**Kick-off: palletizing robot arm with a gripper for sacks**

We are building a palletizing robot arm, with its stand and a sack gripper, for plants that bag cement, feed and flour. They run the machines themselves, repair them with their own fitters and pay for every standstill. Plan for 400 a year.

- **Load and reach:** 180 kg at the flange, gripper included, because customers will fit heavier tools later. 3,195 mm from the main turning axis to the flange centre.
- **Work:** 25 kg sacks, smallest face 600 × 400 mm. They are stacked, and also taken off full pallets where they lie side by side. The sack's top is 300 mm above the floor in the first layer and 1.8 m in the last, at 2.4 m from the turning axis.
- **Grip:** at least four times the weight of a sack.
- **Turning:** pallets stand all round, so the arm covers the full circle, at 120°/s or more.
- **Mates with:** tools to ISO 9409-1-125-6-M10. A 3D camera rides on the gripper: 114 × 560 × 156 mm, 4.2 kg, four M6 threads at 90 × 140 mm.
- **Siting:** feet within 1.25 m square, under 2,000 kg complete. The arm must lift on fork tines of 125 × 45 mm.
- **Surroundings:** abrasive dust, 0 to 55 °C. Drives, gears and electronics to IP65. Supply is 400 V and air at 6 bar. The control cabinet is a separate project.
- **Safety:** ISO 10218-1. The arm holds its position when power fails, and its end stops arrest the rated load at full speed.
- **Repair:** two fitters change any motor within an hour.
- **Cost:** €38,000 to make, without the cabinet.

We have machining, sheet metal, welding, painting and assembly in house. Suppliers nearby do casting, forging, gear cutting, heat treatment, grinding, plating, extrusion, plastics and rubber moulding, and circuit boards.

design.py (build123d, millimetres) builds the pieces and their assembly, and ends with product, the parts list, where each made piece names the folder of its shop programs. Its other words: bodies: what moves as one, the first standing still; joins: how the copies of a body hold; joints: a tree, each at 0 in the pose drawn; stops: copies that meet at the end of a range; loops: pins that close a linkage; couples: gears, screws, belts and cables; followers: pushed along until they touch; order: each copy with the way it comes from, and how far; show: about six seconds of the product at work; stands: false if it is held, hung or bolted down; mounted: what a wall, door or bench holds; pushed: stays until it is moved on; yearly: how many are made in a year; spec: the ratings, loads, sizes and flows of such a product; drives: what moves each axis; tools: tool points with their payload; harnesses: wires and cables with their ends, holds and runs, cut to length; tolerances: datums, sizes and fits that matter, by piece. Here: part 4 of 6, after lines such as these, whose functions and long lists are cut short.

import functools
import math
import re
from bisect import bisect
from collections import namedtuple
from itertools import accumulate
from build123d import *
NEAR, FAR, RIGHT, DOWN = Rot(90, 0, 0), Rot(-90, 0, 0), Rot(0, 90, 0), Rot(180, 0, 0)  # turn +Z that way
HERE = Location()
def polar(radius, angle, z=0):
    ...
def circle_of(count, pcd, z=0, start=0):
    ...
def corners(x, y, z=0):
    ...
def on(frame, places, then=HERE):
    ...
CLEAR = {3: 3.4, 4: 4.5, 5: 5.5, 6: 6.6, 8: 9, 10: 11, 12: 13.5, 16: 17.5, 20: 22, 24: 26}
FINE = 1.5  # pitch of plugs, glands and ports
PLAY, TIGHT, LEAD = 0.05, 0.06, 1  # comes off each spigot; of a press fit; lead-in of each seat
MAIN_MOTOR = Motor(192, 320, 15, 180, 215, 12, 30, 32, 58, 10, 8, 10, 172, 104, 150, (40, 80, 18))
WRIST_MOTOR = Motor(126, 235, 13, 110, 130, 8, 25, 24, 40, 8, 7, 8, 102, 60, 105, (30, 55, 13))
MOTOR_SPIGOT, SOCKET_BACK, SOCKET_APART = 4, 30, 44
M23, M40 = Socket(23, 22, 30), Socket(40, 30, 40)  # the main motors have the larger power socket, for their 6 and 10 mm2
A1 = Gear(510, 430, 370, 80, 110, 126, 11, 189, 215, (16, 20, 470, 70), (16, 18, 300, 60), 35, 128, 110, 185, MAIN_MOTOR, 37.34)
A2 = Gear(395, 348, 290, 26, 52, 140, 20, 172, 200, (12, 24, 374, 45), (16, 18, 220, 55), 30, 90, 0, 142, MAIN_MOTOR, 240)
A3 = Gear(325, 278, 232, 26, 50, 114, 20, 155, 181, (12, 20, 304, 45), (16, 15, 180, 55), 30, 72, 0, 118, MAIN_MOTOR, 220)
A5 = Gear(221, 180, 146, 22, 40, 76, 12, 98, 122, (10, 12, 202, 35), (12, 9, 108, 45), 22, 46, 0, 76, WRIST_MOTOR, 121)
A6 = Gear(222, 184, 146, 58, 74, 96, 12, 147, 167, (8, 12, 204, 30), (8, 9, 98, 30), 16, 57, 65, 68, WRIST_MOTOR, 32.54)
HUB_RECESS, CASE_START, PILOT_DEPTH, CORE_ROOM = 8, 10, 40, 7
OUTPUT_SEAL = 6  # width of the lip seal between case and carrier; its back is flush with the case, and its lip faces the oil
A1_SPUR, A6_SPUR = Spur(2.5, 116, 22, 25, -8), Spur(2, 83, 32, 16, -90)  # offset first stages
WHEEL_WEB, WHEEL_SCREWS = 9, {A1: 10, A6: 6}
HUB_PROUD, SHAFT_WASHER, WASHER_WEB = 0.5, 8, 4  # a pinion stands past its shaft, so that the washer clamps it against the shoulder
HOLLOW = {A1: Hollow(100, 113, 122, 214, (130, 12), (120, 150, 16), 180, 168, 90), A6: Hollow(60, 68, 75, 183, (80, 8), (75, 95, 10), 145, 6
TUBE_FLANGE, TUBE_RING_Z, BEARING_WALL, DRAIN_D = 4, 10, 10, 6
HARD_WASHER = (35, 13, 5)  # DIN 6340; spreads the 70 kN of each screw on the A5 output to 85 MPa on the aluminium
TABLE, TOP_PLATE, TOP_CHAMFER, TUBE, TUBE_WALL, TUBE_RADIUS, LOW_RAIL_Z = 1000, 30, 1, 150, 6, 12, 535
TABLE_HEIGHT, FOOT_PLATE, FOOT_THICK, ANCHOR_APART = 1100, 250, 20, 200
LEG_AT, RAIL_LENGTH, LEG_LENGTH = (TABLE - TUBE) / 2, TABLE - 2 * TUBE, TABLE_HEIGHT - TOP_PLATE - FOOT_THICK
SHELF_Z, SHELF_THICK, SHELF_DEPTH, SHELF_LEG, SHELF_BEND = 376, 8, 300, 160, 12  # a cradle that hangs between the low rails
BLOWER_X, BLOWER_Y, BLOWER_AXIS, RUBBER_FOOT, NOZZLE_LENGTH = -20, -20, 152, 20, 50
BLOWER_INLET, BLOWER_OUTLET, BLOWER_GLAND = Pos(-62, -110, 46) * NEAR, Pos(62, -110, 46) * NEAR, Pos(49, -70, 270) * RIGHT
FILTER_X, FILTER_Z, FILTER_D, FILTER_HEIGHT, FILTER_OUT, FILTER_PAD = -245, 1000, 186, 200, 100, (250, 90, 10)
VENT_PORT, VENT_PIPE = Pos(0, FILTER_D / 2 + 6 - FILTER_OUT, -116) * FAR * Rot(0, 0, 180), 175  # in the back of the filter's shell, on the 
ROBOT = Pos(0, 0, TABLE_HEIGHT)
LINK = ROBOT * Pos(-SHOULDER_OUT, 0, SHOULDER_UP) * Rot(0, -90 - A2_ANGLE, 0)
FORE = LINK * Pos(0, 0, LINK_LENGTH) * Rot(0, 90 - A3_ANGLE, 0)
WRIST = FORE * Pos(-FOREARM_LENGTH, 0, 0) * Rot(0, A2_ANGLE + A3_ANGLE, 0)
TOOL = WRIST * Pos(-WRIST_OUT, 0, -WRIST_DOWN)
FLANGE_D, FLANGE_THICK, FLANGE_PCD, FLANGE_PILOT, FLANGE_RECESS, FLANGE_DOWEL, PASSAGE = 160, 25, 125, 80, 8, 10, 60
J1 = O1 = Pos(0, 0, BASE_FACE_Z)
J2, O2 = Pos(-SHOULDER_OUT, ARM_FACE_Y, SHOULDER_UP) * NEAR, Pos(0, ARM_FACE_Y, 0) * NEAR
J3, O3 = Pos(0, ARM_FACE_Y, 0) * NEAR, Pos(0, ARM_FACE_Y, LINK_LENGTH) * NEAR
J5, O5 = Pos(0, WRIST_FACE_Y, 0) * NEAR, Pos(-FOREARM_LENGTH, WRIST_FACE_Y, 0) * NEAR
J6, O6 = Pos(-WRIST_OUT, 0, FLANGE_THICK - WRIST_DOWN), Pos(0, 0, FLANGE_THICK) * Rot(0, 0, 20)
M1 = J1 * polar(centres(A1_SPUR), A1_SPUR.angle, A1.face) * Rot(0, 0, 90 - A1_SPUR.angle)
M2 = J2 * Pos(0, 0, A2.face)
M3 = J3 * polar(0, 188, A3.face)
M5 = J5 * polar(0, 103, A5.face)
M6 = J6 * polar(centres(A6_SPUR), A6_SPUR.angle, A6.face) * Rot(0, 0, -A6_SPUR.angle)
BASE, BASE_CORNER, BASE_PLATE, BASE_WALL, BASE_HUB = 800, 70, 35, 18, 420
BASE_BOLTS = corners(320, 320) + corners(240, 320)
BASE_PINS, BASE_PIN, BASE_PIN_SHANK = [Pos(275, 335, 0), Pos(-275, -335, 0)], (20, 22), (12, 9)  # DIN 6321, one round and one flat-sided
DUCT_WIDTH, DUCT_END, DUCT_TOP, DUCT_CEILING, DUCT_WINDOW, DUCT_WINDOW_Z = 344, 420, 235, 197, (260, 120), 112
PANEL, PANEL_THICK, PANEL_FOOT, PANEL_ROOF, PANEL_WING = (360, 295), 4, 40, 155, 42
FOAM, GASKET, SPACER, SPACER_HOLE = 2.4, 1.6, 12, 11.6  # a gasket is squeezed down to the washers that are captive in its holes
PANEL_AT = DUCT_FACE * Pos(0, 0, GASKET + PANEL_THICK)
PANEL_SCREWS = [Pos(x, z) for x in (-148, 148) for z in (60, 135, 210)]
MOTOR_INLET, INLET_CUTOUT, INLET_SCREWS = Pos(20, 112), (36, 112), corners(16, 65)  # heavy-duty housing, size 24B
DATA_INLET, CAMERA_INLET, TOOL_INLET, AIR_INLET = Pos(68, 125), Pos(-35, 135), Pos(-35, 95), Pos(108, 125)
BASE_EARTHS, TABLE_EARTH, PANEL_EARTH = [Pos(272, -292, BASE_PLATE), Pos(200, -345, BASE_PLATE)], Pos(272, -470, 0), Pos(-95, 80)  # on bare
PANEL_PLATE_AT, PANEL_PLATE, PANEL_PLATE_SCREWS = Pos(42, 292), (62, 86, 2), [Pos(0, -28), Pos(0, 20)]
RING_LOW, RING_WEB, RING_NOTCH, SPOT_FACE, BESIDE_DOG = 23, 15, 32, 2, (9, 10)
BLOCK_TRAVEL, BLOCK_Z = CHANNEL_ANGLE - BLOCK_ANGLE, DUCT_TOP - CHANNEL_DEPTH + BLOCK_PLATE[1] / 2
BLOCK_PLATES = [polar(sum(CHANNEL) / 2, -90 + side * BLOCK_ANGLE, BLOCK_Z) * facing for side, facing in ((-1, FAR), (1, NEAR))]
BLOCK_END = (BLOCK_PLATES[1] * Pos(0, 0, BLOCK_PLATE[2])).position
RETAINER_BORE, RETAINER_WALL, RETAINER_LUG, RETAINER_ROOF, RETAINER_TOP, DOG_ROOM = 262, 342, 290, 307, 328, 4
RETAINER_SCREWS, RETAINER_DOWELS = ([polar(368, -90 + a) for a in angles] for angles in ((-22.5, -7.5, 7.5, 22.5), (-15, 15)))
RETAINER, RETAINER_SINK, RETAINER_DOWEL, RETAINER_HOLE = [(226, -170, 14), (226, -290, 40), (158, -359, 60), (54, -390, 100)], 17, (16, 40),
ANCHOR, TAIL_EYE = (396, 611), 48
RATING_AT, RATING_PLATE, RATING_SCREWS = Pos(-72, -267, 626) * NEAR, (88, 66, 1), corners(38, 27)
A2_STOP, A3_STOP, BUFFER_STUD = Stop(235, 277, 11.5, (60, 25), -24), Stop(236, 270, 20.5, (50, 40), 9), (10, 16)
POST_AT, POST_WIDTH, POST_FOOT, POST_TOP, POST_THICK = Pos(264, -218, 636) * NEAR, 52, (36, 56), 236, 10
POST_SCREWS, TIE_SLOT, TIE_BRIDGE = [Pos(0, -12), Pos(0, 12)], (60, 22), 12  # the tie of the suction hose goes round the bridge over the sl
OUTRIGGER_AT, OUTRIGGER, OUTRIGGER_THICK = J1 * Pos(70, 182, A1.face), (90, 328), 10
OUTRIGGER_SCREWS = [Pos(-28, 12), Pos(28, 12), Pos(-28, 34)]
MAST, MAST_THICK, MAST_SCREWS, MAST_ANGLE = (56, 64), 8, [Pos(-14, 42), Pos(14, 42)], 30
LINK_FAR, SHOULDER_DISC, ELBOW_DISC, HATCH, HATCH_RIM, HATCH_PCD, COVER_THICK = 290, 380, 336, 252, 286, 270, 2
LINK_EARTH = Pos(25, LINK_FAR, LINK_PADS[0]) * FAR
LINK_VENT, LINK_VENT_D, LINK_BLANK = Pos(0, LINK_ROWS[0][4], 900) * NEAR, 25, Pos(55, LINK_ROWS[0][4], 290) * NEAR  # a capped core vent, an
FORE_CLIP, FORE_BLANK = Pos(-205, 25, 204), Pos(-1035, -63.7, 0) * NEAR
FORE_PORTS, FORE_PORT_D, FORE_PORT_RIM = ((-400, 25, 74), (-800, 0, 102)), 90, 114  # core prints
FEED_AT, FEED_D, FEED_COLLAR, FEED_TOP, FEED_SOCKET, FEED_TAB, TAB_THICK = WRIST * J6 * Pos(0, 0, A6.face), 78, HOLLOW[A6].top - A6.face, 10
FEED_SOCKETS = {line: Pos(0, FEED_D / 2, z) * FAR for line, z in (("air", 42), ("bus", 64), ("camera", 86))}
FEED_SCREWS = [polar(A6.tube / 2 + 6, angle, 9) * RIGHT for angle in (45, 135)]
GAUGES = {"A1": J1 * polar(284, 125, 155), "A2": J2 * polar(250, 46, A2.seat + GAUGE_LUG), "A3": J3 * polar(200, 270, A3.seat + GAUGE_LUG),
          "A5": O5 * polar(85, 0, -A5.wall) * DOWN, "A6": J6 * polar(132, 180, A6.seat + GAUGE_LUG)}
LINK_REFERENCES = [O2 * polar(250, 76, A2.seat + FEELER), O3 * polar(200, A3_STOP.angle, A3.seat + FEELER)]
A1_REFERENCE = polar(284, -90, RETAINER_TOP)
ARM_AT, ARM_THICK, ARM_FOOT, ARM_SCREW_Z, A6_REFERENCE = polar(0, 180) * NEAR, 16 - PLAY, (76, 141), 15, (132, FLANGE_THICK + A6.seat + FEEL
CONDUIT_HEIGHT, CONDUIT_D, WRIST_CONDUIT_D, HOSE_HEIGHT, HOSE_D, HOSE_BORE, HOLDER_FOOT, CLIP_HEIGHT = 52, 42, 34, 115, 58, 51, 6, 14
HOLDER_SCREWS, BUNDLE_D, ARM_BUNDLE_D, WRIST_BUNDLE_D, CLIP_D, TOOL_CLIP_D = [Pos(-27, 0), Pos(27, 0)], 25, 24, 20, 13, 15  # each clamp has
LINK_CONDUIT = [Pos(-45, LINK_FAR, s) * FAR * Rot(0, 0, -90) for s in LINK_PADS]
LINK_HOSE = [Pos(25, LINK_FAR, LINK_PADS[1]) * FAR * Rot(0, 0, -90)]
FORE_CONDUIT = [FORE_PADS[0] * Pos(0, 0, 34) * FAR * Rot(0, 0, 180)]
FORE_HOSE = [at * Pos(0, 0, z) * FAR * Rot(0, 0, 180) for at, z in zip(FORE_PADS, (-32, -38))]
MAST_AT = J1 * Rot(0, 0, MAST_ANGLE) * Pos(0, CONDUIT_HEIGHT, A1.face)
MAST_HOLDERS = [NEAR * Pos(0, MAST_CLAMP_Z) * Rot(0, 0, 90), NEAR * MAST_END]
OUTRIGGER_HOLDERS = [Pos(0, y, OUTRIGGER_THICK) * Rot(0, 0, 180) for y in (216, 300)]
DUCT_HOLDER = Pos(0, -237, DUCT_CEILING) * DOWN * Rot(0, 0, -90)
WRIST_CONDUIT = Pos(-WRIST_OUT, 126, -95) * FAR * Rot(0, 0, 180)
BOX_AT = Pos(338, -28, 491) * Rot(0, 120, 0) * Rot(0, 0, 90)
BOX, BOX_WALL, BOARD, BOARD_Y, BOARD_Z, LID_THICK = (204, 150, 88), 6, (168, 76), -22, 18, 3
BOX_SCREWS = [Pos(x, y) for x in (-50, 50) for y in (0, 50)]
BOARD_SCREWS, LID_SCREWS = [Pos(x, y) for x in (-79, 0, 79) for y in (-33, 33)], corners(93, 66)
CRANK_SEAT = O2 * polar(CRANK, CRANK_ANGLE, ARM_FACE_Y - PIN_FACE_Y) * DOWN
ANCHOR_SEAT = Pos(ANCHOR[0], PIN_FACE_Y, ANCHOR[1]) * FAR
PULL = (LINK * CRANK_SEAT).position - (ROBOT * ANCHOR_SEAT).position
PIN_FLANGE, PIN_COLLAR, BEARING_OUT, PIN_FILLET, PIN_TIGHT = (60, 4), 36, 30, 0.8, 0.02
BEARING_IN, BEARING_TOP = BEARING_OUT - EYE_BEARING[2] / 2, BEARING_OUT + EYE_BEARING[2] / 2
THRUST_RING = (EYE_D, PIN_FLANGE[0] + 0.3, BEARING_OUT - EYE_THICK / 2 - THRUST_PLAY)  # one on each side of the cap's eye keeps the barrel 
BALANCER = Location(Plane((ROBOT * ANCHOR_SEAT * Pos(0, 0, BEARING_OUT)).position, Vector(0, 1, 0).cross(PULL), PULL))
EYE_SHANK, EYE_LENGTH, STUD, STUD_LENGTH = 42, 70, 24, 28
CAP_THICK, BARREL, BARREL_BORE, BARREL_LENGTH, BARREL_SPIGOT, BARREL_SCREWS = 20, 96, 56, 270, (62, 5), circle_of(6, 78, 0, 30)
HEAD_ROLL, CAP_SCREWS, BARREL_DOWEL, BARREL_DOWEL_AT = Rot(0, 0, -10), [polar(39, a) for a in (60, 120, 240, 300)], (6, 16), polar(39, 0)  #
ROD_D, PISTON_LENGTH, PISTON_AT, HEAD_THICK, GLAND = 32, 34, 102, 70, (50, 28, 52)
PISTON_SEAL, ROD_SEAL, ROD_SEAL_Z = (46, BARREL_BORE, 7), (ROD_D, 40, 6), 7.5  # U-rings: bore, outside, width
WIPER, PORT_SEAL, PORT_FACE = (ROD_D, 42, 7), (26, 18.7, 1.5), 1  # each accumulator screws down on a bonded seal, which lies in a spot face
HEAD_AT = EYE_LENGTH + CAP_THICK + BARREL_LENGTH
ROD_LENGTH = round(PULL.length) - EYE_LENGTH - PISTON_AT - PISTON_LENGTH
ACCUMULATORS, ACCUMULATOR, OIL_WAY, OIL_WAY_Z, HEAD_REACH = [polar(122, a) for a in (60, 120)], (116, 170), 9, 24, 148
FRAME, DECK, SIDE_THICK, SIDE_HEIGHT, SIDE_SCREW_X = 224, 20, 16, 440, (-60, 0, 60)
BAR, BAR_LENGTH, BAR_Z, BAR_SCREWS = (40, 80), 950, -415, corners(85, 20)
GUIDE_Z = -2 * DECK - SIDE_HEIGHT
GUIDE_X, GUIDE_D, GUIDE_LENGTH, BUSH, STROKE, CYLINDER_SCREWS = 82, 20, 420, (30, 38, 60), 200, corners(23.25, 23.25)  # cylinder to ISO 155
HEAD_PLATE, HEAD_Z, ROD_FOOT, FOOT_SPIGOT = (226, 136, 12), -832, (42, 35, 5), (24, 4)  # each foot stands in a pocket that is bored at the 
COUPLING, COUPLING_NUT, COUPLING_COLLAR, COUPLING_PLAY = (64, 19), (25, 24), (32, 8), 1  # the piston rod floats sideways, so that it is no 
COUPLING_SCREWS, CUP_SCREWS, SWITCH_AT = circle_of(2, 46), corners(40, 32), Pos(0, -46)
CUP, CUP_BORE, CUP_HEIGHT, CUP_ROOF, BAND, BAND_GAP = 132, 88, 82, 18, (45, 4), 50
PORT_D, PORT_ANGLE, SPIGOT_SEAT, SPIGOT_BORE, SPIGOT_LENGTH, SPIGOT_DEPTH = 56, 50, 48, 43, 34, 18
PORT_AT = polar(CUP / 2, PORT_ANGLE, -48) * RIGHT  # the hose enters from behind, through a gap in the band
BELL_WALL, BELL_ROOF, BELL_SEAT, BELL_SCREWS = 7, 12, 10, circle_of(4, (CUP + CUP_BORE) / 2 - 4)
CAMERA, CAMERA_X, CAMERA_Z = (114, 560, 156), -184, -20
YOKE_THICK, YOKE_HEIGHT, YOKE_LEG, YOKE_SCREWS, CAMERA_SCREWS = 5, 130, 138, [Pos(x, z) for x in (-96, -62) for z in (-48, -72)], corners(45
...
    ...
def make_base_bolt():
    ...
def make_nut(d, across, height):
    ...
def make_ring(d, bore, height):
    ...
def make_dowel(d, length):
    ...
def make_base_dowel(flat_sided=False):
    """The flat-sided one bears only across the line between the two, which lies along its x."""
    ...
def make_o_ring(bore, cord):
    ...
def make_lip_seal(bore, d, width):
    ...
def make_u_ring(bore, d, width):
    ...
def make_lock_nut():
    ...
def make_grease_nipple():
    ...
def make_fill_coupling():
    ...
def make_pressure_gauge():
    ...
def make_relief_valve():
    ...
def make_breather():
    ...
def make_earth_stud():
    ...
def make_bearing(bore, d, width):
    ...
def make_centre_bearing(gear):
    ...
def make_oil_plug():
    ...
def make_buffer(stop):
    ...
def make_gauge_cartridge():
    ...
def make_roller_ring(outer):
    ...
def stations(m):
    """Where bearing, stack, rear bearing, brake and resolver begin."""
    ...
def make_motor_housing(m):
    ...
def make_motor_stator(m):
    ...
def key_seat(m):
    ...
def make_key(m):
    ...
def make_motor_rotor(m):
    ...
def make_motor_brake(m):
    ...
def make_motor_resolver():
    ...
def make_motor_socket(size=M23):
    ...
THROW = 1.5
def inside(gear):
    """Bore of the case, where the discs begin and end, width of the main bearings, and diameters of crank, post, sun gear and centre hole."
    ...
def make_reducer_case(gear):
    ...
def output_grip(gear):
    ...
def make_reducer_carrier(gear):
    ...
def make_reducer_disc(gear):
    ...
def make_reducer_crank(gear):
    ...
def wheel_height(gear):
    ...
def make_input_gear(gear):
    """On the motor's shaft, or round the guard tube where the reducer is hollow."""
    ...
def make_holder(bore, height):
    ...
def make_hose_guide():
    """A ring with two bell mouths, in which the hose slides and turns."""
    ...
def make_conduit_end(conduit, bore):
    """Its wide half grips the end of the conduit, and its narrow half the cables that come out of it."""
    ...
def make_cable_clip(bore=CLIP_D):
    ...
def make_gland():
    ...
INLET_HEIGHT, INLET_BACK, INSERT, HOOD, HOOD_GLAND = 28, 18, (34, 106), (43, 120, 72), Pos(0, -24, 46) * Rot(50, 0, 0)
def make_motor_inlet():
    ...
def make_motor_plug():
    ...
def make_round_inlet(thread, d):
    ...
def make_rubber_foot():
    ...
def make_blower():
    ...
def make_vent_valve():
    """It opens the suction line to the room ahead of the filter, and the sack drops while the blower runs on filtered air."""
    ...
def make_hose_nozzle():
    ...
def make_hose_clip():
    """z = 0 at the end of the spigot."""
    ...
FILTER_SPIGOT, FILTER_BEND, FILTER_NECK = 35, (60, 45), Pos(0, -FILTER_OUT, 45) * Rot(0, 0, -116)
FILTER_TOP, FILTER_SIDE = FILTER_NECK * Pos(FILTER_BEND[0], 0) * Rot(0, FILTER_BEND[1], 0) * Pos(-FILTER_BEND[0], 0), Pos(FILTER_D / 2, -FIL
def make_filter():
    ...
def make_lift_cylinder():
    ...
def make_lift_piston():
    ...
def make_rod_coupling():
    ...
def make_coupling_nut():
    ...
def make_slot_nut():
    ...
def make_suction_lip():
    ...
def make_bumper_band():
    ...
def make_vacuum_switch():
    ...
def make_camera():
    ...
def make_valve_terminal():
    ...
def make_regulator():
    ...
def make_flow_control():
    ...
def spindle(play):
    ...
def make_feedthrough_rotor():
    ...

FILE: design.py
def make_feedthrough_stator():
    r, foot = FEED_D / 2, FEED_COLLAR + 6
    with BuildPart() as stator:
        turned([(0, FEED_TOP), (r, FEED_TOP, 3), (r, foot), (20 + PLAY, foot), *spindle(PLAY)])
        slab(angle_section(22, foot + 14, TAB_THICK, TAB_THICK), -9, 9, polar(r + 2, 180) * NEAR)
        slab(oblong(6, 18), foot, foot + 14, polar(r, 180))
        disc(CLEAR[6], 0, TAB_THICK, FEED_TAB, Mode.SUBTRACT)
        disc(14, -3, FEED_SOCKET, list(FEED_SOCKETS.values()))
    return stator.part


def make_accumulator():
    r, top, seam, wall = ACCUMULATOR[0] / 2, ACCUMULATOR[1], 93, 5
    with BuildPart() as bottle:
        turned([(4, -14), (9, -14), (9, 0), (14, 0), (14, 16), (r, 20, 36), (r, seam - 3), (r + 1, seam - 2), (r + 1, seam + 2), (r, seam + 3), (r, top - 2, 38), (11, top),
                (11, top + 14), (0, top + 14), (0, top - 6), (r - wall, top - 8, 34), (r - wall, 25, 32), (4, 20)])
        add(make_nut(10, 32, 12))
    return bottle.part


def make_cap(d):
    return revolved([(0, 0), (d / 2 - 2, 0), (d / 2 - 2, -9), (d / 2 - 0.5, -9), (d / 2 + 0.5, -8), (d / 2 + 0.5, 0), (d / 2 + 4, 0), (d / 2 + 3, 2), (0, 2)])


# ---------------------------------------------------------------- where each copy sits

Fit = namedtuple("Fit", "unit body piece places names")
FITS = []


def fit(unit, body, frame, pieces):
    """Lists copies under the unit that they belong to and the body that carries them."""
    for piece, at in pieces.items():
        places, before = on(frame, at if isinstance(at, list) else [at]), sum(len(f.places) for f in FITS if f.piece == piece)
        FITS.append(Fit(unit, body, piece, places, [f"{piece}-{before + k + 1}" for k in range(len(places))]))


def copies(unit, *pieces):
    return [name for f in FITS if f.unit == unit and f.piece.startswith(pieces or "") for name in f.names]


def placed(piece, shape):
    return [place * shape for f in FITS if f.piece == piece for place in f.places]


def up(z, places=(HERE,), then=HERE):
    return on(Pos(0, 0, z), places, then)


def screw(d, length, locked=False):
    return f"Screw M{d}x{length}" + " with thread lock" * locked


def o_ring(bore, cord):
    return f"Seal ring {bore:g}x{cord:g}"


SQUARE = [Rot(0, 0, a) for a in (0, 90, 180, 270)]
BLOWER_AT = Pos(BLOWER_X, BLOWER_Y, SHELF_Z + SHELF_THICK + RUBBER_FOOT)
FILTER_AT = Pos(FILTER_X, -TABLE / 2 - FILTER_PAD[2], FILTER_Z)
fit("pedestal", "base", HERE, {
    "Foot plate": corners(LEG_AT, LEG_AT),
    "Leg": on(HERE, SQUARE, Pos(-LEG_AT, -LEG_AT, FOOT_THICK + LEG_LENGTH / 2)),
    "Rail": [turn * Pos(0, -LEG_AT, z) * RIGHT for z in (LOW_RAIL_Z, TABLE_HEIGHT - TOP_PLATE - TUBE / 2) for turn in SQUARE],
    "Shelf": up(SHELF_Z), "Top plate": up(TABLE_HEIGHT - TOP_PLATE), "Filter pad": FILTER_AT * FAR})
fit("blower", "base", BLOWER_AT, {"Rubber foot": up(-RUBBER_FOOT, BLOWER_FEET), "Lock nut M8": up(-RUBBER_FOOT - SHELF_THICK, BLOWER_FEET, DOWN),
                                  "Blower": HERE, screw(8, 16, True): up(8, BLOWER_FEET), "Hose nozzle": BLOWER_INLET})
fit("filter", "base", FILTER_AT, {"Filter": HERE, "Vent valve": VENT_PORT, screw(8, 12, True): on(NEAR, up(4, FILTER_SCREWS))})

fit("base", "base", ROBOT, {"Base": HERE, "Base dowel": BASE_PINS[0], "Sword pin": Location(Plane(BASE_PINS[1].position, BASE_PINS[1].position)),
                            "Base washer": up(BASE_PLATE, BASE_BOLTS), "Base bolt": up(BASE_PLATE + 4, BASE_BOLTS)})
fit("earth", "base", ROBOT, {"Earth stud": [TABLE_EARTH, *BASE_EARTHS]})
fit("block", "sliding stop", ROBOT, {"Sliding stop": polar(-BLOCK_END.Y, -90, BLOCK_Z) * NEAR, "Stop plate": BLOCK_PLATES})
fit("stop", "base", ROBOT, {"Stop retainer": HERE, "Retainer dowel": up(DUCT_TOP - RETAINER_DOWEL[1] / 2, RETAINER_DOWELS), screw(16, 100): up(RETAINER_TOP - RETAINER_SINK, RETAINER_SCREWS),
                            "Reference pin": A1_REFERENCE})
fit("panel", "base", ROBOT * PANEL_AT, {"Panel gasket": up(-PANEL_THICK - FOAM), "Spacer washer": up(-PANEL_THICK - GASKET, PANEL_SCREWS), "Connector panel": HERE, screw(6, 16): PANEL_SCREWS})
fit("inlets", "base", ROBOT * PANEL_AT, {
    "Motor inlet": MOTOR_INLET, screw(4, 8): on(MOTOR_INLET, up(4, INLET_SCREWS)), "Motor plug": up(INLET_HEIGHT, [MOTOR_INLET]),
    "Data inlet": DATA_INLET, "Tool inlet": [CAMERA_INLET, TOOL_INLET], "Air inlet": AIR_INLET,
    "Thin nut M20": up(-PANEL_THICK, [DATA_INLET], DOWN), "Thin nut M16": up(-PANEL_THICK, [CAMERA_INLET, TOOL_INLET, AIR_INLET], DOWN)})
fit("bond", "base", ROBOT * PANEL_AT * PANEL_EARTH, {"Earth stud": up(-PANEL_THICK, then=DOWN), "Nut M8": HERE})
fit("panel plate", "base", ROBOT * PANEL_AT * PANEL_PLATE_AT, {"Panel plate": HERE, "Plate screw": up(PANEL_PLATE[2], PANEL_PLATE_SCREWS)})

# An axis: its reducer, the bodies of housing and output, the frames of case, carrier and motor, the swivel of the motor's sockets, and its speed
Drive = namedtuple("Drive", "gear housing output case carrier motor spur swivel speed")
DRIVES = {
    "A1": Drive(A1, "column", "base", ROBOT * J1, ROBOT * O1, ROBOT * M1, A1_SPUR, 0, 137),
    "A2": Drive(A2, "column", "link arm", ROBOT * J2, LINK * O2, ROBOT * M2, None, 0, 111),
    "A3": Drive(A3, "forearm", "link arm", FORE * J3, LINK * O3, FORE * M3, None, 0, 119),
    "A5": Drive(A5, "wrist", "forearm", WRIST * J5, FORE * O5, WRIST * M5, None, 35, 225),
    "A6": Drive(A6, "wrist", "flange", WRIST * J6, TOOL * O6, WRIST * M6, A6_SPUR, 0, 321)}


def sockets(drive):
    """The power and the resolver socket of a motor."""
    m = drive.gear.motor
    return [Pos(m.square / 2, side * SOCKET_APART / 2, m.length - SOCKET_BACK) * RIGHT * Rot(0, 0, drive.swivel) for side in (-1, 1)]


for axis, drive in DRIVES.items():
    gear, m, n, z = drive.gear, drive.gear.motor, inside(drive.gear), stations(drive.gear.motor)
    size, spinning = "Main" if m is MAIN_MOTOR else "Wrist", f"{axis} rotor"
    fit(f"{axis} reducer", drive.housing, drive.case, {
        f"{axis} reducer case": HERE, f"{axis} main bearing": up(n.low - n.bearing) + up(n.high), f"{axis} output seal": up(CASE_START + OUTPUT_SEAL, then=DOWN)})
    fit(f"{axis} reducer", drive.output, drive.carrier, {
        f"{axis} reducer carrier": HERE, f"{axis} cycloid disc": [Pos(THROW, 0, n.low), Pos(-THROW, 0, (n.low + n.high) / 2)],
        f"{axis} crankshaft": [Pos(place.position) for place in circle_of(3, 2 * gear.crank)]})
    fit(f"{axis} case", drive.housing, drive.case, {o_ring(gear.pilot - 5, SEAL_CORD): up(gear.seat + 8), screw(*gear.case_screws[::3]): up(under_heads(gear), short_screws(gear, 0), DOWN)})
    fit(f"{axis} output", drive.output, drive.carrier, {screw(*gear.out_screws[::3]): up(-output_grip(gear), output_screws(gear, 0), DOWN)})
    fit(f"{axis} motor", drive.housing, drive.motor, {
        f"{size} motor housing": HERE, f"{size} motor stator": up(z.stack), f"{size} motor bearing": up(z.front) + up(z.rear), f"{size} motor seal": up(-2),
        f"{size} motor brake": up(z.brake), f"{size} motor resolver": up(z.resolver)})
    for piece, at in zip(("Main power socket" if m is MAIN_MOTOR else "Wrist motor socket", f"{size} motor socket"), sockets(drive)):
        fit(f"{axis} motor", drive.housing, drive.motor, {piece: at})
    shaft = Location(Plane(drive.motor.position, drive.case.position - drive.motor.position + Vector(0, 0, gear.face))) * Rot(0, 0, 180 / drive.spur.pinion) if drive.spur else drive.motor
    fit(f"{axis} motor", spinning, shaft, {f"{size} motor rotor": HERE})
    fit(f"{axis} seat", drive.housing, drive.motor, {o_ring(m.pilot + 4, 2): up(0.8), screw(m.screw, m.screw_length): motor_screws(m, m.flange)})
    fit(f"{axis} seat", drive.housing, drive.case, {"Oil plug": oil_plugs(gear)})
    fit(f"{axis} shaft", spinning, shaft, {f"{size} key": key_seat(m), screw(m.end_screw, 25, True): up(-m.shaft_length - (HUB_PROUD + WASHER_WEB if drive.spur else 6), then=DOWN)})
    if drive.spur:
        centre = drive.case * Rot(0, 0, drive.spur.angle)
        fit(f"{axis} shaft", spinning, shaft, {f"{axis} pinion": up(-m.shaft_length - HUB_PROUD), f"{axis} shaft washer": up(-m.shaft_length - HUB_PROUD, then=DOWN)})
        fit(f"{axis} reducer", f"{axis} input", centre, {f"{axis} input gear": HERE, f"{axis} centre bearing": up(gear.top - HOLLOW[gear].bearing[2])})
        fit(f"{axis} bearing", f"{axis} input", centre, {f"{axis} wheel bearing": up(HOLLOW[gear].bearing_z)})
        fit(f"{axis} wheel", f"{axis} input", centre, {f"{axis} wheel": up(wheel_height(gear)), screw(6, 20, True): wheel_screws(gear, wheel_height(gear) + WHEEL_WEB)})
        fit(f"{axis} tube", drive.output, drive.carrier, {f"{axis} guard tube": HERE, o_ring(HOLLOW[gear].seat - 4, 2): up(TUBE_RING_Z)})
        fit(f"{axis} output", drive.output, drive.carrier, {o_ring(DRAIN_D + 2, 2): up(0.8, [drain_hole(gear)])})
        fit(f"{axis} seat", drive.output, drive.carrier, {"Oil plug": drain_plug(gear)})
        fit(f"{axis} tube", drive.housing, drive.case, {f"{axis} tube seal": up(gear.face - HOLLOW[gear].seal[1])})
    else:
        fit(f"{axis} shaft", spinning, shaft, {f"{axis} input gear": HERE})
        fit(f"{axis} output", drive.output, drive.carrier, {o_ring(n.centre + 11, 2): up(0.8)})
fit("A1 ring", "column", ROBOT * J1, {"Stop ring": HERE, screw(16, 110): up(SPOT_FACE, LONG_SCREWS, DOWN)})
fit("A2 seat", "column", ROBOT * J2, {"Oil plug": A2_DRAIN})
fit("A5 output", "forearm", FORE * O5, {"Hardened washer": up(-A5.wall, output_screws(A5, 0), DOWN)})

BOX_FRAME = ROBOT * BOX_AT
fit("column", "column", ROBOT, {"Column": HERE, "Gauge cartridge": [GAUGES["A1"], GAUGES["A2"]], "Eye cap": EYE_SEAT})
fit("rating plate", "column", ROBOT * RATING_AT, {"Rating plate": HERE, "Plate screw": up(RATING_PLATE[2], RATING_SCREWS)})
fit("mast", "column", ROBOT * MAST_AT, {"Harness bracket": HERE, screw(8, 20, True): up(MAST_THICK, MAST_SCREWS)})
fit("outrigger", "column", ROBOT * OUTRIGGER_AT, {"Outrigger": HERE, screw(8, 25): up(OUTRIGGER_THICK, OUTRIGGER_SCREWS)})
fit("post", "column", ROBOT * POST_AT, {"Hose post": HERE, screw(8, 25): up(POST_THICK, POST_SCREWS)})
fit("box", "column", BOX_FRAME, {"Electronics box": HERE, "Sealing washer": up(BOX_WALL, BOX_SCREWS), screw(6, 16): up(BOX_WALL + 1, BOX_SCREWS), "Gland": GLAND_SEATS})
fit("board", "column", BOX_FRAME * BOARD_AT, {"Resolver board": HERE, screw(3, 8): up(1.6, BOARD_SCREWS)})
fit("lid", "column", BOX_FRAME, {"Lid gasket": up(BOX[2]), "Spacer washer": up(BOX[2], LID_SCREWS), "Box lid": up(BOX[2] + GASKET), screw(5, 16): up(BOX[2] + GASKET + LID_THICK, LID_SCREWS)})

fit("link arm", "link arm", LINK, {"Link arm": HERE, "Buffer": A2_BUFFERS, "Reference pin": LINK_REFERENCES, "Earth stud": LINK_EARTH, "Vent cap": LINK_VENT, screw(8, 12, True): LINK_BLANK})
for axis, hatch in zip(("A2", "A3"), LINK_HATCHES):
    fit(f"{axis} cover", "link arm", LINK * hatch, {"Hub cover": HERE, screw(5, 12): up(COVER_THICK, HATCH_SCREWS)})
fit("forearm", "forearm", FORE, {"Forearm": HERE, "Elbow buffer": A3_BUFFERS, "Gauge cartridge": [GAUGES["A3"], GAUGES["A5"]], "Port cap": PORT_SEATS, screw(8, 12, True): FORE_BLANK})
fit("A5 cover", "forearm", FORE * TIP_AT, {"Tip cover": HERE, screw(5, 12): up(COVER_THICK, TIP_SCREWS)})
fit("clip", "forearm", FORE * FORE_CLIP, {"Cable clip": HERE, screw(6, 16): up(HOLDER_FOOT, [CLIP_SCREW])})
fit("wrist", "wrist", WRIST, {"Wrist housing": HERE, "Gauge cartridge": GAUGES["A6"]})
fit("flange", "flange", TOOL, {"Tool flange": HERE})
fit("A6 zero", "flange", TOOL * ARM_AT, {"Reference arm": HERE, screw(8, 75, True): ARM_SCREW, "Reference pin": ARM_PIN})
fit("feedthrough", "wrist", FEED_AT, {"Feedthrough stator": HERE, screw(6, 12, True): up(TAB_THICK, [FEED_TAB])})
fit("feedthrough", "flange", FEED_AT, {"Feedthrough rotor": HERE, "Set screw": FEED_SCREWS})

# From the base outward
CONDUIT_HOLDERS = [("column", ROBOT * OUTRIGGER_AT * OUTRIGGER_HOLDERS[0]), ("link arm", LINK * LINK_CONDUIT[1])]
HOSE_HOLDERS = [("column", ROBOT * OUTRIGGER_AT * OUTRIGGER_HOLDERS[1]), *(("link arm", LINK * at) for at in LINK_HOSE)]
HOSE_GUIDES = [("forearm", FORE * at) for at in FORE_HOSE]


def holder(piece, body, at, bolt=screw(6, 16)):
    fit(f"{piece}-{1 + sum(f.piece == piece for f in FITS)}", body, at, {piece: HERE, bolt: up(HOLDER_FOOT, HOLDER_SCREWS)})


holder("Bundle clamp", "base", ROBOT * DUCT_HOLDER)
for piece, at in zip(("Bundle clamp", "Conduit end"), MAST_HOLDERS):
    holder(piece, "column", ROBOT * MAST_AT * at, screw(6, 12, True))
for body, rail, piece in (("link arm", LINK * LINK_CONDUIT[0], "Conduit end"), ("forearm", FORE * FORE_CONDUIT[0], "Wrist conduit end")):
    fit("branches", body, rail, {"Branch rail": HERE})
    holder("Conduit end", body, rail * BRANCH_ENDS[0], screw(6, 25))
    holder(piece, body, rail * BRANCH_ENDS[1])
holder("Wrist conduit end", "wrist", WRIST * WRIST_CONDUIT * Rot(0, 0, 180))
for piece, holders in (("Conduit holder", CONDUIT_HOLDERS), ("Hose holder", HOSE_HOLDERS), ("Hose guide", HOSE_GUIDES)):
    for body, at in holders:
        holder(piece, body, at)

ROD_AT = PULL.length - EYE_LENGTH - ROD_LENGTH
for unit, body, carrier, seat, at in (("anchor", "balancer", "column", ROBOT * ANCHOR_SEAT, FAR), ("crank", "balancer rod", "link arm", LINK * CRANK_SEAT, Pos(0, 0, PULL.length) * FAR)):
    fit(unit, body, BALANCER * at, {"Roller outer ring": HERE})
    fit(unit, carrier, seat, {"Balancer pin": HERE, "Roller inner ring": up(BEARING_OUT)})
fit("anchor", "column", ROBOT * ANCHOR_SEAT, {"Thrust ring": up(0) + up(2 * BEARING_OUT - THRUST_RING[2]), "Anchor washer": up(BEARING_TOP), screw(10, 40, True): up(2 * BEARING_OUT + SHAFT_WASHER)})
fit("crank", "link arm", LINK * CRANK_SEAT, {"Pin washer": up(BEARING_TOP), screw(10, 20, True): up(BEARING_TOP + WASHER_THICK)})
fit("crank", "balancer rod", BALANCER * Pos(0, 0, PULL.length) * FAR * Rot(0, 0, 90), {"Balancer eye": HERE, "Grease nipple": EYE_NIPPLE})
fit("cap", "balancer", BALANCER, {"Balancer cap": HERE, "Breather": BREATHER_AT, "Grease nipple": CAP_NIPPLE, screw(10, 40): up(EYE_LENGTH, CAP_SCREWS, DOWN)})
fit("barrel", "balancer", BALANCER * Pos(0, 0, CAP_FACE), {"Balancer barrel": HERE, "Barrel dowel": on(HERE, BARREL_CUTS[1].at, Pos(0, 0, -BARREL_DOWEL[1] / 2))})
fit("head", "balancer", BALANCER * Pos(0, 0, HEAD_AT) * HEAD_ROLL, {
    "Balancer head": HERE, screw(10, 90): up(HEAD_THICK, BARREL_SCREWS), "Rod gland": up(GLAND[1]), "Rod seal": up(GLAND[1] + ROD_SEAL_Z, then=DOWN), o_ring(45, 2): up(GLAND[2] - 0.8),
    "Rod wiper": up(HEAD_THICK, then=DOWN), o_ring(57, 2): up(BARREL_SPIGOT[1] + 0.8), "Port seal": ACCUMULATOR_SEATS, "Accumulator": on(HERE, ACCUMULATOR_SEATS, Pos(0, 0, PORT_SEAL[2])),
    "Fill coupling": OIL_WAYS[0], "Relief valve": OIL_WAYS[1], "Pressure gauge": DIAL_AT})
fit("rod", "balancer rod", BALANCER, {"Balancer rod": up(ROD_AT), "Balancer piston": up(ROD_AT - PISTON_LENGTH), "Piston seal": up(ROD_AT - PISTON_LENGTH / 2), o_ring(21.5, 2): up(ROD_AT - FINE)})

SIDES = [Pos(0, y, 0) * NEAR for y in (SIDE_THICK - FRAME / 2, FRAME / 2)]
NEAR_FACE, FAR_FACE = NEAR * Pos(0, 0, FRAME / 2), NEAR * Pos(0, 0, -FRAME / 2)
CYLINDER_AT, HEAD_FRAME, CAMERA_AT = TOOL * Pos(0, 0, GUIDE_Z + DECK), TOOL * Pos(0, 0, HEAD_Z), TOOL * Pos(CAMERA_X, 0, CAMERA_Z)


def both_sides(places, out):
    return on(NEAR_FACE, up(out, places)) + on(FAR_FACE, up(-out, places, DOWN))


fit("adapter", "flange", TOOL, {"Adapter plate": up(-DECK), "Centring ring": up(-6), "Flange dowel": up(-10, [TOOL_DOWEL]), screw(10, 35): up(-DECK, TOOL_SCREWS, DOWN)})
fit("sides", "flange", TOOL, {"Side plate": SIDES, screw(8, 35): SIDE_SCREWS})
fit("tool clip", "flange", TOOL * SIDES[0] * TOOL_CLIP, {"Tool clip": HERE, screw(6, 16): up(HOLDER_FOOT, [CLIP_SCREW])})
fit("bars", "flange", TOOL * Pos(0, 0, BAR_Z), {
    "Crossbar": [Pos(0, side * (FRAME / 2 - SIDE_THICK - BAR[0] / 2), 0) * Location(Plane.YZ) for side in (-1, 1)],
    "Slot nut": both_sides(BAR_SCREWS, -SIDE_THICK), screw(8, 25): both_sides(BAR_SCREWS, 0)})
fit("guide", "flange", TOOL * Pos(0, 0, GUIDE_Z), {"Guide plate": HERE, "Guide bush": GUIDES, screw(8, 35): up(0, SIDE_SCREWS, DOWN)})
fit("cylinder", "flange", CYLINDER_AT, {"Lift cylinder": HERE, screw(8, 35): up(-DECK, CYLINDER_SCREWS, DOWN)})
fit("cylinder", "suction head", CYLINDER_AT, {"Lift piston": HERE})
fit("yoke", "flange", TOOL, {"Camera yoke": HERE, screw(6, 16): both_sides(YOKE_SCREWS, YOKE_ROOM + YOKE_THICK)})
fit("camera", "flange", CAMERA_AT, {"Camera": HERE, screw(6, 16): on(RIGHT, up(YOKE_THICK, CAMERA_SCREWS))})
fit("valves", "flange", TOOL * NEAR_FACE * VALVES_AT, {"Valve terminal": HERE, screw(6, 40): up(VALVES[2] - 10, VALVE_SCREWS)})
fit("regulator", "flange", TOOL * SIDES[0] * REGULATOR_AT, {"Pressure regulator": HERE, screw(5, 60): up(REGULATOR[2], FLANK_SCREWS)})
fit("throttle", "flange", TOOL * SIDES[0] * THROTTLE_AT, {"Flow control valve": HERE, screw(5, 40): up(THROTTLE[2], FLANK_SCREWS)})
fit("rods", "suction head", HEAD_FRAME, {"Head plate": HERE, "Rod foot": up(HEAD_PLATE[2], GUIDES), "Guide rod": up(HEAD_PLATE[2] + ROD_FOOT[2], GUIDES), screw(10, 35, True): up(0, GUIDES, DOWN)})
fit("coupling", "suction head", HEAD_FRAME * Pos(0, 0, HEAD_PLATE[2]), {"Rod coupling": HERE, "Coupling nut": HERE, "Thin nut M16": up(COUPLING_NUT[1]), screw(6, 30): up(COUPLING[1], COUPLING_SCREWS)})
fit("cup", "suction head", HEAD_FRAME, {
    "Suction head": HERE, screw(8, 25): up(HEAD_PLATE[2], CUP_SCREWS), "Bumper band": up(2 - CUP_HEIGHT), "Hose spigot": PORT_AT, "Vacuum switch": SWITCH_AT})
fit("bell", "suction head", HEAD_FRAME * Pos(0, 0, -CUP_HEIGHT), {"Suction bell": HERE, screw(6, 20, True): up(-BELL_SEAT, BELL_SCREWS, DOWN), "Suction lip": HERE})
fit("hose ends", "base", HERE, {"Hose clip": [*on(FILTER_AT, [FILTER_TOP, FILTER_SIDE], Pos(0, 0, FILTER_SPIGOT)), BLOWER_AT * BLOWER_INLET * Pos(0, 0, NOZZLE_LENGTH) * Rot(0, 0, 90)]})
fit("hose ends", "suction head", HEAD_FRAME * PORT_AT, {"Hose clip": polar(0, 90, SPIGOT_LENGTH)})

if __name__ == "__main__":
    assembly = Compound(children=[
        *placed("Foot plate", make_foot_plate()),  # Foot plate
        *placed("Leg", make_leg()),  # Leg
        *placed("Rail", make_rail()),  # Rail
        *placed("Shelf", make_shelf()),  # Shelf
        *placed("Top plate", make_top_plate()),  # Top plate
        *placed("Filter pad", make_filter_pad()),  # Filter pad
        *placed("Rubber foot", make_rubber_foot()),  # Rubber foot
        *placed("Lock nut M8", make_lock_nut()),  # Lock nut M8
        *placed("Blower", make_blower()),  # Blower
        *placed("Vent valve", make_vent_valve()),  # Vent valve
        *placed("Screw M8x16 with thread lock", make_screw(8, 16)),  # Screw M8x16 with thread lock
        *placed("Hose nozzle", make_hose_nozzle()),  # Hose nozzle
        *placed("Filter", make_filter()),  # Filter
        *placed("Screw M8x12 with thread lock", make_screw(8, 12)),  # Screw M8x12 with thread lock
        *placed("Base", make_base()),  # Base
        *placed("Base dowel", make_base_dowel()),  # Base dowel
        *placed("Sword pin", make_base_dowel(True)),  # Sword pin
        *placed("Base washer", make_ring(44, 25, 4)),  # Base washer
        *placed("Base bolt", make_base_bolt()),  # Base bolt
        *placed("Earth stud", make_earth_stud()),  # Earth stud
        *placed("Sliding stop", make_sliding_stop()),  # Sliding stop
        *placed("Stop plate", make_stop_plate()),  # Stop plate
        *placed("Stop retainer", make_stop_retainer()),  # Stop retainer
        *placed("Retainer dowel", make_dowel(*RETAINER_DOWEL)),  # Retainer dowel
        *placed("Screw M16x100", make_screw(16, 100)),  # Screw M16x100
        *placed("Panel gasket", make_panel_gasket()),  # Panel gasket
        *placed("Spacer washer", make_ring(SPACER, 6.4, GASKET)),  # Spacer washer
        *placed("Connector panel", make_connector_panel()),  # Connector panel
        *placed("Panel plate", make_panel_plate()),  # Panel plate
        *placed("Plate screw", make_plate_screw()),  # Plate screw
        *placed("Screw M6x16", make_screw(6, 16)),  # Screw M6x16
        *placed("Motor inlet", make_motor_inlet()),  # Motor inlet
        *placed("Screw M4x8", make_screw(4, 8)),  # Screw M4x8
        *placed("Motor plug", make_motor_plug()),  # Motor plug
        *placed("Data inlet", make_round_inlet(20, 23)),  # Data inlet
        *placed("Tool inlet", make_round_inlet(16, 12)),  # Tool inlet
        *placed("Air inlet", make_round_inlet(16, 19)),  # Air inlet
        *placed("Thin nut M20", make_nut(20, 30, 10)),  # Thin nut M20
        *placed("Thin nut M16", make_nut(16, 24, 8)),  # Thin nut M16
        *placed("Reference pin", make_reference_pin()),  # Reference pin
        *placed("Nut M8", make_nut(8, 13, 6.8)),  # Nut M8
        *placed("A1 reducer case", make_reducer_case(A1)),  # A1 reducer case
        *placed("A1 main bearing", make_bearing(A1.hub, inside(A1).bore, inside(A1).bearing)),  # A1 main bearing
        *placed("A1 output seal", make_lip_seal(A1.hub, inside(A1).bore, OUTPUT_SEAL)),  # A1 output seal
        *placed("A1 reducer carrier", make_reducer_carrier(A1)),  # A1 reducer carrier
        *placed("A1 cycloid disc", make_reducer_disc(A1)),  # A1 cycloid disc
        *placed("A1 crankshaft", make_reducer_crank(A1)),  # A1 crankshaft
        *placed("Seal ring 425x3", make_o_ring(425, 3)),  # Seal ring 425x3
        *placed("Screw M16x55", make_screw(16, 55)),  # Screw M16x55
        *placed("Screw M16x60", make_screw(16, 60)),  # Screw M16x60
        *placed("Screw M16x70", make_screw(16, 70)),  # Screw M16x70
        *placed("Main motor housing", make_motor_housing(MAIN_MOTOR)),  # Main motor housing
        *placed("Main motor stator", make_motor_stator(MAIN_MOTOR)),  # Main motor stator
        *placed("Main motor bearing", make_bearing(*MAIN_MOTOR.bearing)),  # Main motor bearing
        *placed("Main motor seal", make_lip_seal(MAIN_MOTOR.bearing[0], MAIN_MOTOR.bearing[0] + 16, 8)),  # Main motor seal
        *placed("Main motor brake", make_motor_brake(MAIN_MOTOR)),  # Main motor brake
        *placed("Main motor resolver", make_motor_resolver()),  # Main motor resolver
        *placed("Main motor socket", make_motor_socket()),  # Main motor socket
        *placed("Main power socket", make_motor_socket(M40)),  # Main power socket
        *placed("Main motor rotor", make_motor_rotor(MAIN_MOTOR)),  # Main motor rotor
        *placed("Seal ring 184x2", make_o_ring(184, 2)),  # Seal ring 184x2
        *placed("Screw M12x30", make_screw(12, 30)),  # Screw M12x30
        *placed("Oil plug", make_oil_plug()),  # Oil plug
        *placed("Main key", make_key(MAIN_MOTOR)),  # Main key
        *placed("Screw M10x25 with thread lock", make_screw(10, 25)),  # Screw M10x25 with thread lock
        *placed("A1 pinion", make_a1_pinion()),  # A1 pinion
        *placed("A1 shaft washer", make_a1_shaft_washer()),  # A1 shaft washer
        *placed("A1 input gear", make_input_gear(A1)),  # A1 input gear
        *placed("A1 centre bearing", make_centre_bearing(A1)),  # A1 centre bearing
        *placed("A1 wheel bearing", make_centre_bearing(A1)),  # A1 wheel bearing
        *placed("A1 wheel", make_a1_wheel()),  # A1 wheel
        *placed("Screw M6x20 with thread lock", make_screw(6, 20)),  # Screw M6x20 with thread lock
        *placed("A1 guard tube", make_a1_guard_tube()),  # A1 guard tube
        *placed("Seal ring 109x2", make_o_ring(109, 2)),  # Seal ring 109x2
        *placed("Seal ring 8x2", make_o_ring(8, 2)),  # Seal ring 8x2
        *placed("A1 tube seal", make_lip_seal(A1.tube, *HOLLOW[A1].seal)),  # A1 tube seal
        *placed("A2 reducer case", make_reducer_case(A2)),  # A2 reducer case
        *placed("A2 main bearing", make_bearing(A2.hub, inside(A2).bore, inside(A2).bearing)),  # A2 main bearing
        *placed("A2 output seal", make_lip_seal(A2.hub, inside(A2).bore, OUTPUT_SEAL)),  # A2 output seal
        *placed("A2 reducer carrier", make_reducer_carrier(A2)),  # A2 reducer carrier
        *placed("A2 cycloid disc", make_reducer_disc(A2)),  # A2 cycloid disc
        *placed("A2 crankshaft", make_reducer_crank(A2)),  # A2 crankshaft
        *placed("Seal ring 343x3", make_o_ring(343, 3)),  # Seal ring 343x3
        *placed("Screw M12x45", make_screw(12, 45)),  # Screw M12x45
        *placed("A2 input gear", make_input_gear(A2)),  # A2 input gear
        *placed("Seal ring 67x2", make_o_ring(67, 2)),  # Seal ring 67x2
        *placed("A3 reducer case", make_reducer_case(A3)),  # A3 reducer case
        *placed("A3 main bearing", make_bearing(A3.hub, inside(A3).bore, inside(A3).bearing)),  # A3 main bearing
        *placed("A3 output seal", make_lip_seal(A3.hub, inside(A3).bore, OUTPUT_SEAL)),  # A3 output seal
        *placed("A3 reducer carrier", make_reducer_carrier(A3)),  # A3 reducer carrier
        *placed("A3 cycloid disc", make_reducer_disc(A3)),  # A3 cycloid disc
        *placed("A3 crankshaft", make_reducer_crank(A3)),  # A3 crankshaft
        *placed("Seal ring 273x3", make_o_ring(273, 3)),  # Seal ring 273x3
        *placed("A3 input gear", make_input_gear(A3)),  # A3 input gear
        *placed("A5 reducer case", make_reducer_case(A5)),  # A5 reducer case
        *placed("A5 main bearing", make_bearing(A5.hub, inside(A5).bore, inside(A5).bearing)),  # A5 main bearing
        *placed("A5 output seal", make_lip_seal(A5.hub, inside(A5).bore, OUTPUT_SEAL)),  # A5 output seal
        *placed("A5 reducer carrier", make_reducer_carrier(A5)),  # A5 reducer carrier
        *placed("A5 cycloid disc", make_reducer_disc(A5)),  # A5 cycloid disc
        *placed("A5 crankshaft", make_reducer_crank(A5)),  # A5 crankshaft
        *placed("Seal ring 175x3", make_o_ring(175, 3)),  # Seal ring 175x3
        *placed("Screw M10x35", make_screw(10, 35)),  # Screw M10x35
        *placed("Hardened washer", make_ring(*HARD_WASHER)),  # Hardened washer
        *placed("Wrist motor housing", make_motor_housing(WRIST_MOTOR)),  # Wrist motor housing
        *placed("Wrist motor stator", make_motor_stator(WRIST_MOTOR)),  # Wrist motor stator
        *placed("Wrist motor bearing", make_bearing(*WRIST_MOTOR.bearing)),  # Wrist motor bearing
        *placed("Wrist motor seal", make_lip_seal(WRIST_MOTOR.bearing[0], WRIST_MOTOR.bearing[0] + 16, 8)),  # Wrist motor seal
        *placed("Wrist motor brake", make_motor_brake(WRIST_MOTOR)),  # Wrist motor brake
        *placed("Wrist motor resolver", make_motor_resolver()),  # Wrist motor resolver
        *placed("Wrist motor socket", make_motor_socket()),  # Wrist motor socket
        *placed("Wrist motor rotor", make_motor_rotor(WRIST_MOTOR)),  # Wrist motor rotor
        *placed("Seal ring 114x2", make_o_ring(114, 2)),  # Seal ring 114x2
        *placed("Screw M8x25", make_screw(8, 25)),  # Screw M8x25
        *placed("Screw M8x30", make_screw(8, 30)),  # Screw M8x30
        *placed("Wrist key", make_key(WRIST_MOTOR)),  # Wrist key
        *placed("Screw M8x25 with thread lock", make_screw(8, 25)),  # Screw M8x25 with thread lock
        *placed("A5 input gear", make_input_gear(A5)),  # A5 input gear
        *placed("Seal ring 59x2", make_o_ring(59, 2)),  # Seal ring 59x2
        *placed("A6 reducer case", make_reducer_case(A6)),  # A6 reducer case
        *placed("A6 main bearing", make_bearing(A6.hub, inside(A6).bore, inside(A6).bearing)),  # A6 main bearing
        *placed("A6 output seal", make_lip_seal(A6.hub, inside(A6).bore, OUTPUT_SEAL)),  # A6 output seal
        *placed("A6 reducer carrier", make_reducer_carrier(A6)),  # A6 reducer carrier
        *placed("A6 cycloid disc", make_reducer_disc(A6)),  # A6 cycloid disc
        *placed("A6 crankshaft", make_reducer_crank(A6)),  # A6 crankshaft
        *placed("Seal ring 179x3", make_o_ring(179, 3)),  # Seal ring 179x3
        *placed("A6 pinion", make_a6_pinion()),  # A6 pinion
        *placed("A6 shaft washer", make_a6_shaft_washer()),  # A6 shaft washer
        *placed("A6 input gear", make_input_gear(A6)),  # A6 input gear
        *placed("A6 centre bearing", make_centre_bearing(A6)),  # A6 centre bearing
        *placed("A6 wheel bearing", make_centre_bearing(A6)),  # A6 wheel bearing
        *placed("A6 wheel", make_a6_wheel()),  # A6 wheel
        *placed("A6 guard tube", make_a6_guard_tube()),  # A6 guard tube
        *placed("Seal ring 64x2", make_o_ring(64, 2)),  # Seal ring 64x2
        *placed("A6 tube seal", make_lip_seal(A6.tube, *HOLLOW[A6].seal)),  # A6 tube seal
        *placed("Column", make_column()),  # Column
        *placed("Gauge cartridge", make_gauge_cartridge()),  # Gauge cartridge
        *placed("Eye cap", make_cap(TAIL_EYE)),  # Eye cap
        *placed("Stop ring", make_stop_ring()),  # Stop ring
        *placed("Rating plate", make_rating_plate()),  # Rating plate
        *placed("Screw M16x110", make_screw(16, 110)),  # Screw M16x110
        *placed("Harness bracket", make_harness_bracket()),  # Harness bracket
        *placed("Screw M8x20 with thread lock", make_screw(8, 20)),  # Screw M8x20 with thread lock
        *placed("Outrigger", make_outrigger()),  # Outrigger
        *placed("Hose post", make_hose_post()),  # Hose post
        *placed("Electronics box", make_electronics_box()),  # Electronics box
        *placed("Sealing washer", make_ring(11, 6.7, 1)),  # Sealing washer
        *placed("Gland", make_gland()),  # Gland
        *placed("Resolver board", make_resolver_board()),  # Resolver board
        *placed("Screw M3x8", make_screw(3, 8)),  # Screw M3x8
        *placed("Lid gasket", make_lid_gasket()),  # Lid gasket
        *placed("Box lid", make_box_lid()),  # Box lid
        *placed("Screw M5x16", make_screw(5, 16)),  # Screw M5x16
        *placed("Link arm", make_link_arm()),  # Link arm
        *placed("Vent cap", make_cap(LINK_VENT_D)),  # Vent cap

        *placed("Buffer", make_buffer(A2_STOP)),  # Buffer
        *placed("Hub cover", make_hub_cover()),  # Hub cover
        *placed("Screw M5x12", make_screw(5, 12)),  # Screw M5x12
        *placed("Forearm", make_forearm()),  # Forearm
        *placed("Elbow buffer", make_buffer(A3_STOP)),  # Elbow buffer
        *placed("Port cap", make_cap(FORE_PORT_D)),  # Port cap
        *placed("Tip cover", make_tip_cover()),  # Tip cover
        *placed("Cable clip", make_cable_clip()),  # Cable clip
        *placed("Tool clip", make_cable_clip(TOOL_CLIP_D)),  # Tool clip
        *placed("Wrist housing", make_wrist_housing()),  # Wrist housing
        *placed("Tool flange", make_tool_flange()),  # Tool flange
        *placed("Feedthrough stator", make_feedthrough_stator()),  # Feedthrough stator
        *placed("Feedthrough rotor", make_feedthrough_rotor()),  # Feedthrough rotor
        *placed("Set screw", make_set_screw()),  # Set screw
        *placed("Reference arm", make_reference_arm()),  # Reference arm
        *placed("Screw M8x75 with thread lock", make_screw(8, 75)),  # Screw M8x75 with thread lock
        *placed("Conduit holder", make_holder(CONDUIT_D, CONDUIT_HEIGHT)),  # Conduit holder
        *placed("Bundle clamp", make_holder(BUNDLE_D, CONDUIT_HEIGHT)),  # Bundle clamp
        *placed("Conduit end", make_conduit_end(CONDUIT_D, ARM_BUNDLE_D)),  # Conduit end
        *placed("Wrist conduit end", make_conduit_end(WRIST_CONDUIT_D, WRIST_BUNDLE_D)),  # Wrist conduit end
        *placed("Branch rail", make_branch_rail()),  # Branch rail
        *placed("Screw M6x25", make_screw(6, 25)),  # Screw M6x25
        *placed("Screw M6x12 with thread lock", make_screw(6, 12)),  # Screw M6x12 with thread lock
        *placed("Hose holder", make_holder(HOSE_D, HOSE_HEIGHT)),  # Hose holder
        *placed("Balancer eye", make_balancer_eye()),  # Balancer eye
        *placed("Roller outer ring", make_roller_ring(True)),  # Roller outer ring
        *placed("Roller inner ring", make_roller_ring(False)),  # Roller inner ring
        *placed("Grease nipple", make_grease_nipple()),  # Grease nipple
        *placed("Balancer pin", make_balancer_pin()),  # Balancer pin
        *placed("Pin washer", make_pin_washer()),  # Pin washer
        *placed("Screw M10x20 with thread lock", make_screw(10, 20)),  # Screw M10x20 with thread lock
        *placed("Thrust ring", make_thrust_ring()),  # Thrust ring
        *placed("Anchor washer", make_anchor_washer()),  # Anchor washer
        *placed("Screw M10x40 with thread lock", make_screw(10, 40)),  # Screw M10x40 with thread lock
        *placed("Balancer cap", make_balancer_cap()),  # Balancer cap
        *placed("Breather", make_breather()),  # Breather
        *placed("Screw M10x40", make_screw(10, 40)),  # Screw M10x40
        *placed("Balancer barrel", make_balancer_barrel()),  # Balancer barrel
        *placed("Barrel dowel", make_dowel(*BARREL_DOWEL)),  # Barrel dowel
        *placed("Balancer head", make_balancer_head()),  # Balancer head
        *placed("Screw M10x90", make_screw(10, 90)),  # Screw M10x90
        *placed("Rod gland", make_rod_gland()),  # Rod gland
        *placed("Rod seal", make_u_ring(*ROD_SEAL)),  # Rod seal
        *placed("Rod wiper", make_lip_seal(*WIPER)),  # Rod wiper
        *placed("Seal ring 45x2", make_o_ring(45, 2)),  # Seal ring 45x2
        *placed("Seal ring 57x2", make_o_ring(57, 2)),  # Seal ring 57x2
        *placed("Accumulator", make_accumulator()),  # Accumulator
        *placed("Port seal", make_ring(*PORT_SEAL)),  # Port seal
        *placed("Relief valve", make_relief_valve()),  # Relief valve
        *placed("Pressure gauge", make_pressure_gauge()),  # Pressure gauge
        *placed("Fill coupling", make_fill_coupling()),  # Fill coupling
        *placed("Balancer rod", make_balancer_rod()),  # Balancer rod
        *placed("Balancer piston", make_balancer_piston()),  # Balancer piston
        *placed("Piston seal", make_u_ring(*PISTON_SEAL)),  # Piston seal
        *placed("Seal ring 21.5x2", make_o_ring(21.5, 2)),  # Seal ring 21.5x2
        *placed("Adapter plate", make_adapter_plate()),  # Adapter plate
        *placed("Centring ring", make_centring_ring()),  # Centring ring
        *placed("Flange dowel", make_dowel(FLANGE_DOWEL, 20)),  # Flange dowel
        *placed("Side plate", make_side_plate()),  # Side plate
        *placed("Screw M8x35", make_screw(8, 35)),  # Screw M8x35
        *placed("Crossbar", make_crossbar()),  # Crossbar
        *placed("Slot nut", make_slot_nut()),  # Slot nut
        *placed("Guide plate", make_guide_plate()),  # Guide plate
        *placed("Guide bush", make_guide_bush()),  # Guide bush
        *placed("Lift cylinder", make_lift_cylinder()),  # Lift cylinder
        *placed("Lift piston", make_lift_piston()),  # Lift piston
        *placed("Camera yoke", make_camera_yoke()),  # Camera yoke
        *placed("Camera", make_camera()),  # Camera
        *placed("Valve terminal", make_valve_terminal()),  # Valve terminal
        *placed("Screw M6x40", make_screw(6, 40)),  # Screw M6x40
        *placed("Head plate", make_head_plate()),  # Head plate
        *placed("Rod foot", make_rod_foot()),  # Rod foot
        *placed("Guide rod", make_guide_rod()),  # Guide rod
        *placed("Screw M10x35 with thread lock", make_screw(10, 35)),  # Screw M10x35 with thread lock
        *placed("Rod coupling", make_rod_coupling()),  # Rod coupling
        *placed("Coupling nut", make_coupling_nut()),  # Coupling nut
        *placed("Screw M6x30", make_screw(6, 30)),  # Screw M6x30
        *placed("Suction head", make_suction_head()),  # Suction head
        *placed("Bumper band", make_bumper_band()),  # Bumper band
        *placed("Vacuum switch", make_vacuum_switch()),  # Vacuum switch
        *placed("Pressure regulator", make_regulator()),  # Pressure regulator
        *placed("Screw M5x60", make_screw(5, 60)),  # Screw M5x60
        *placed("Flow control valve", make_flow_control()),  # Flow control valve
        *placed("Screw M5x40", make_screw(5, 40)),  # Screw M5x40
        *placed("Hose guide", make_hose_guide()),  # Hose guide
        *placed("Suction bell", make_suction_bell()),  # Suction bell
        *placed("Suction lip", make_suction_lip()),  # Suction lip
        *placed("Hose clip", make_hose_clip()),  # Hose clip
        *placed("Hose spigot", make_hose_spigot()),  # Hose spigot
    ])


# ---------------------------------------------------------------- the product

def spot(frame, x=0, y=0, z=0):
    return [round(v, 3) for v in (frame * Pos(x, y, z)).position]


def way(frame, x=0, y=0, z=1):
    return [round(v, 6) for v in ((frame * Pos(x, y, z)).position - frame.position).normalized()]


PLACE = {name: place for f in FITS for name, place in zip(f.names, f.places)}
ABOVE, BELOW, FRONT, BEHIND = [0, 0, 1], [0, 0, -1], [0, -1, 0], [0, 1, 0]


def bring(names, source=None, travel=60):
    return [{"put": [names] if isinstance(names, str) else names, **({"from": source, "travel": travel} if source else {})}]
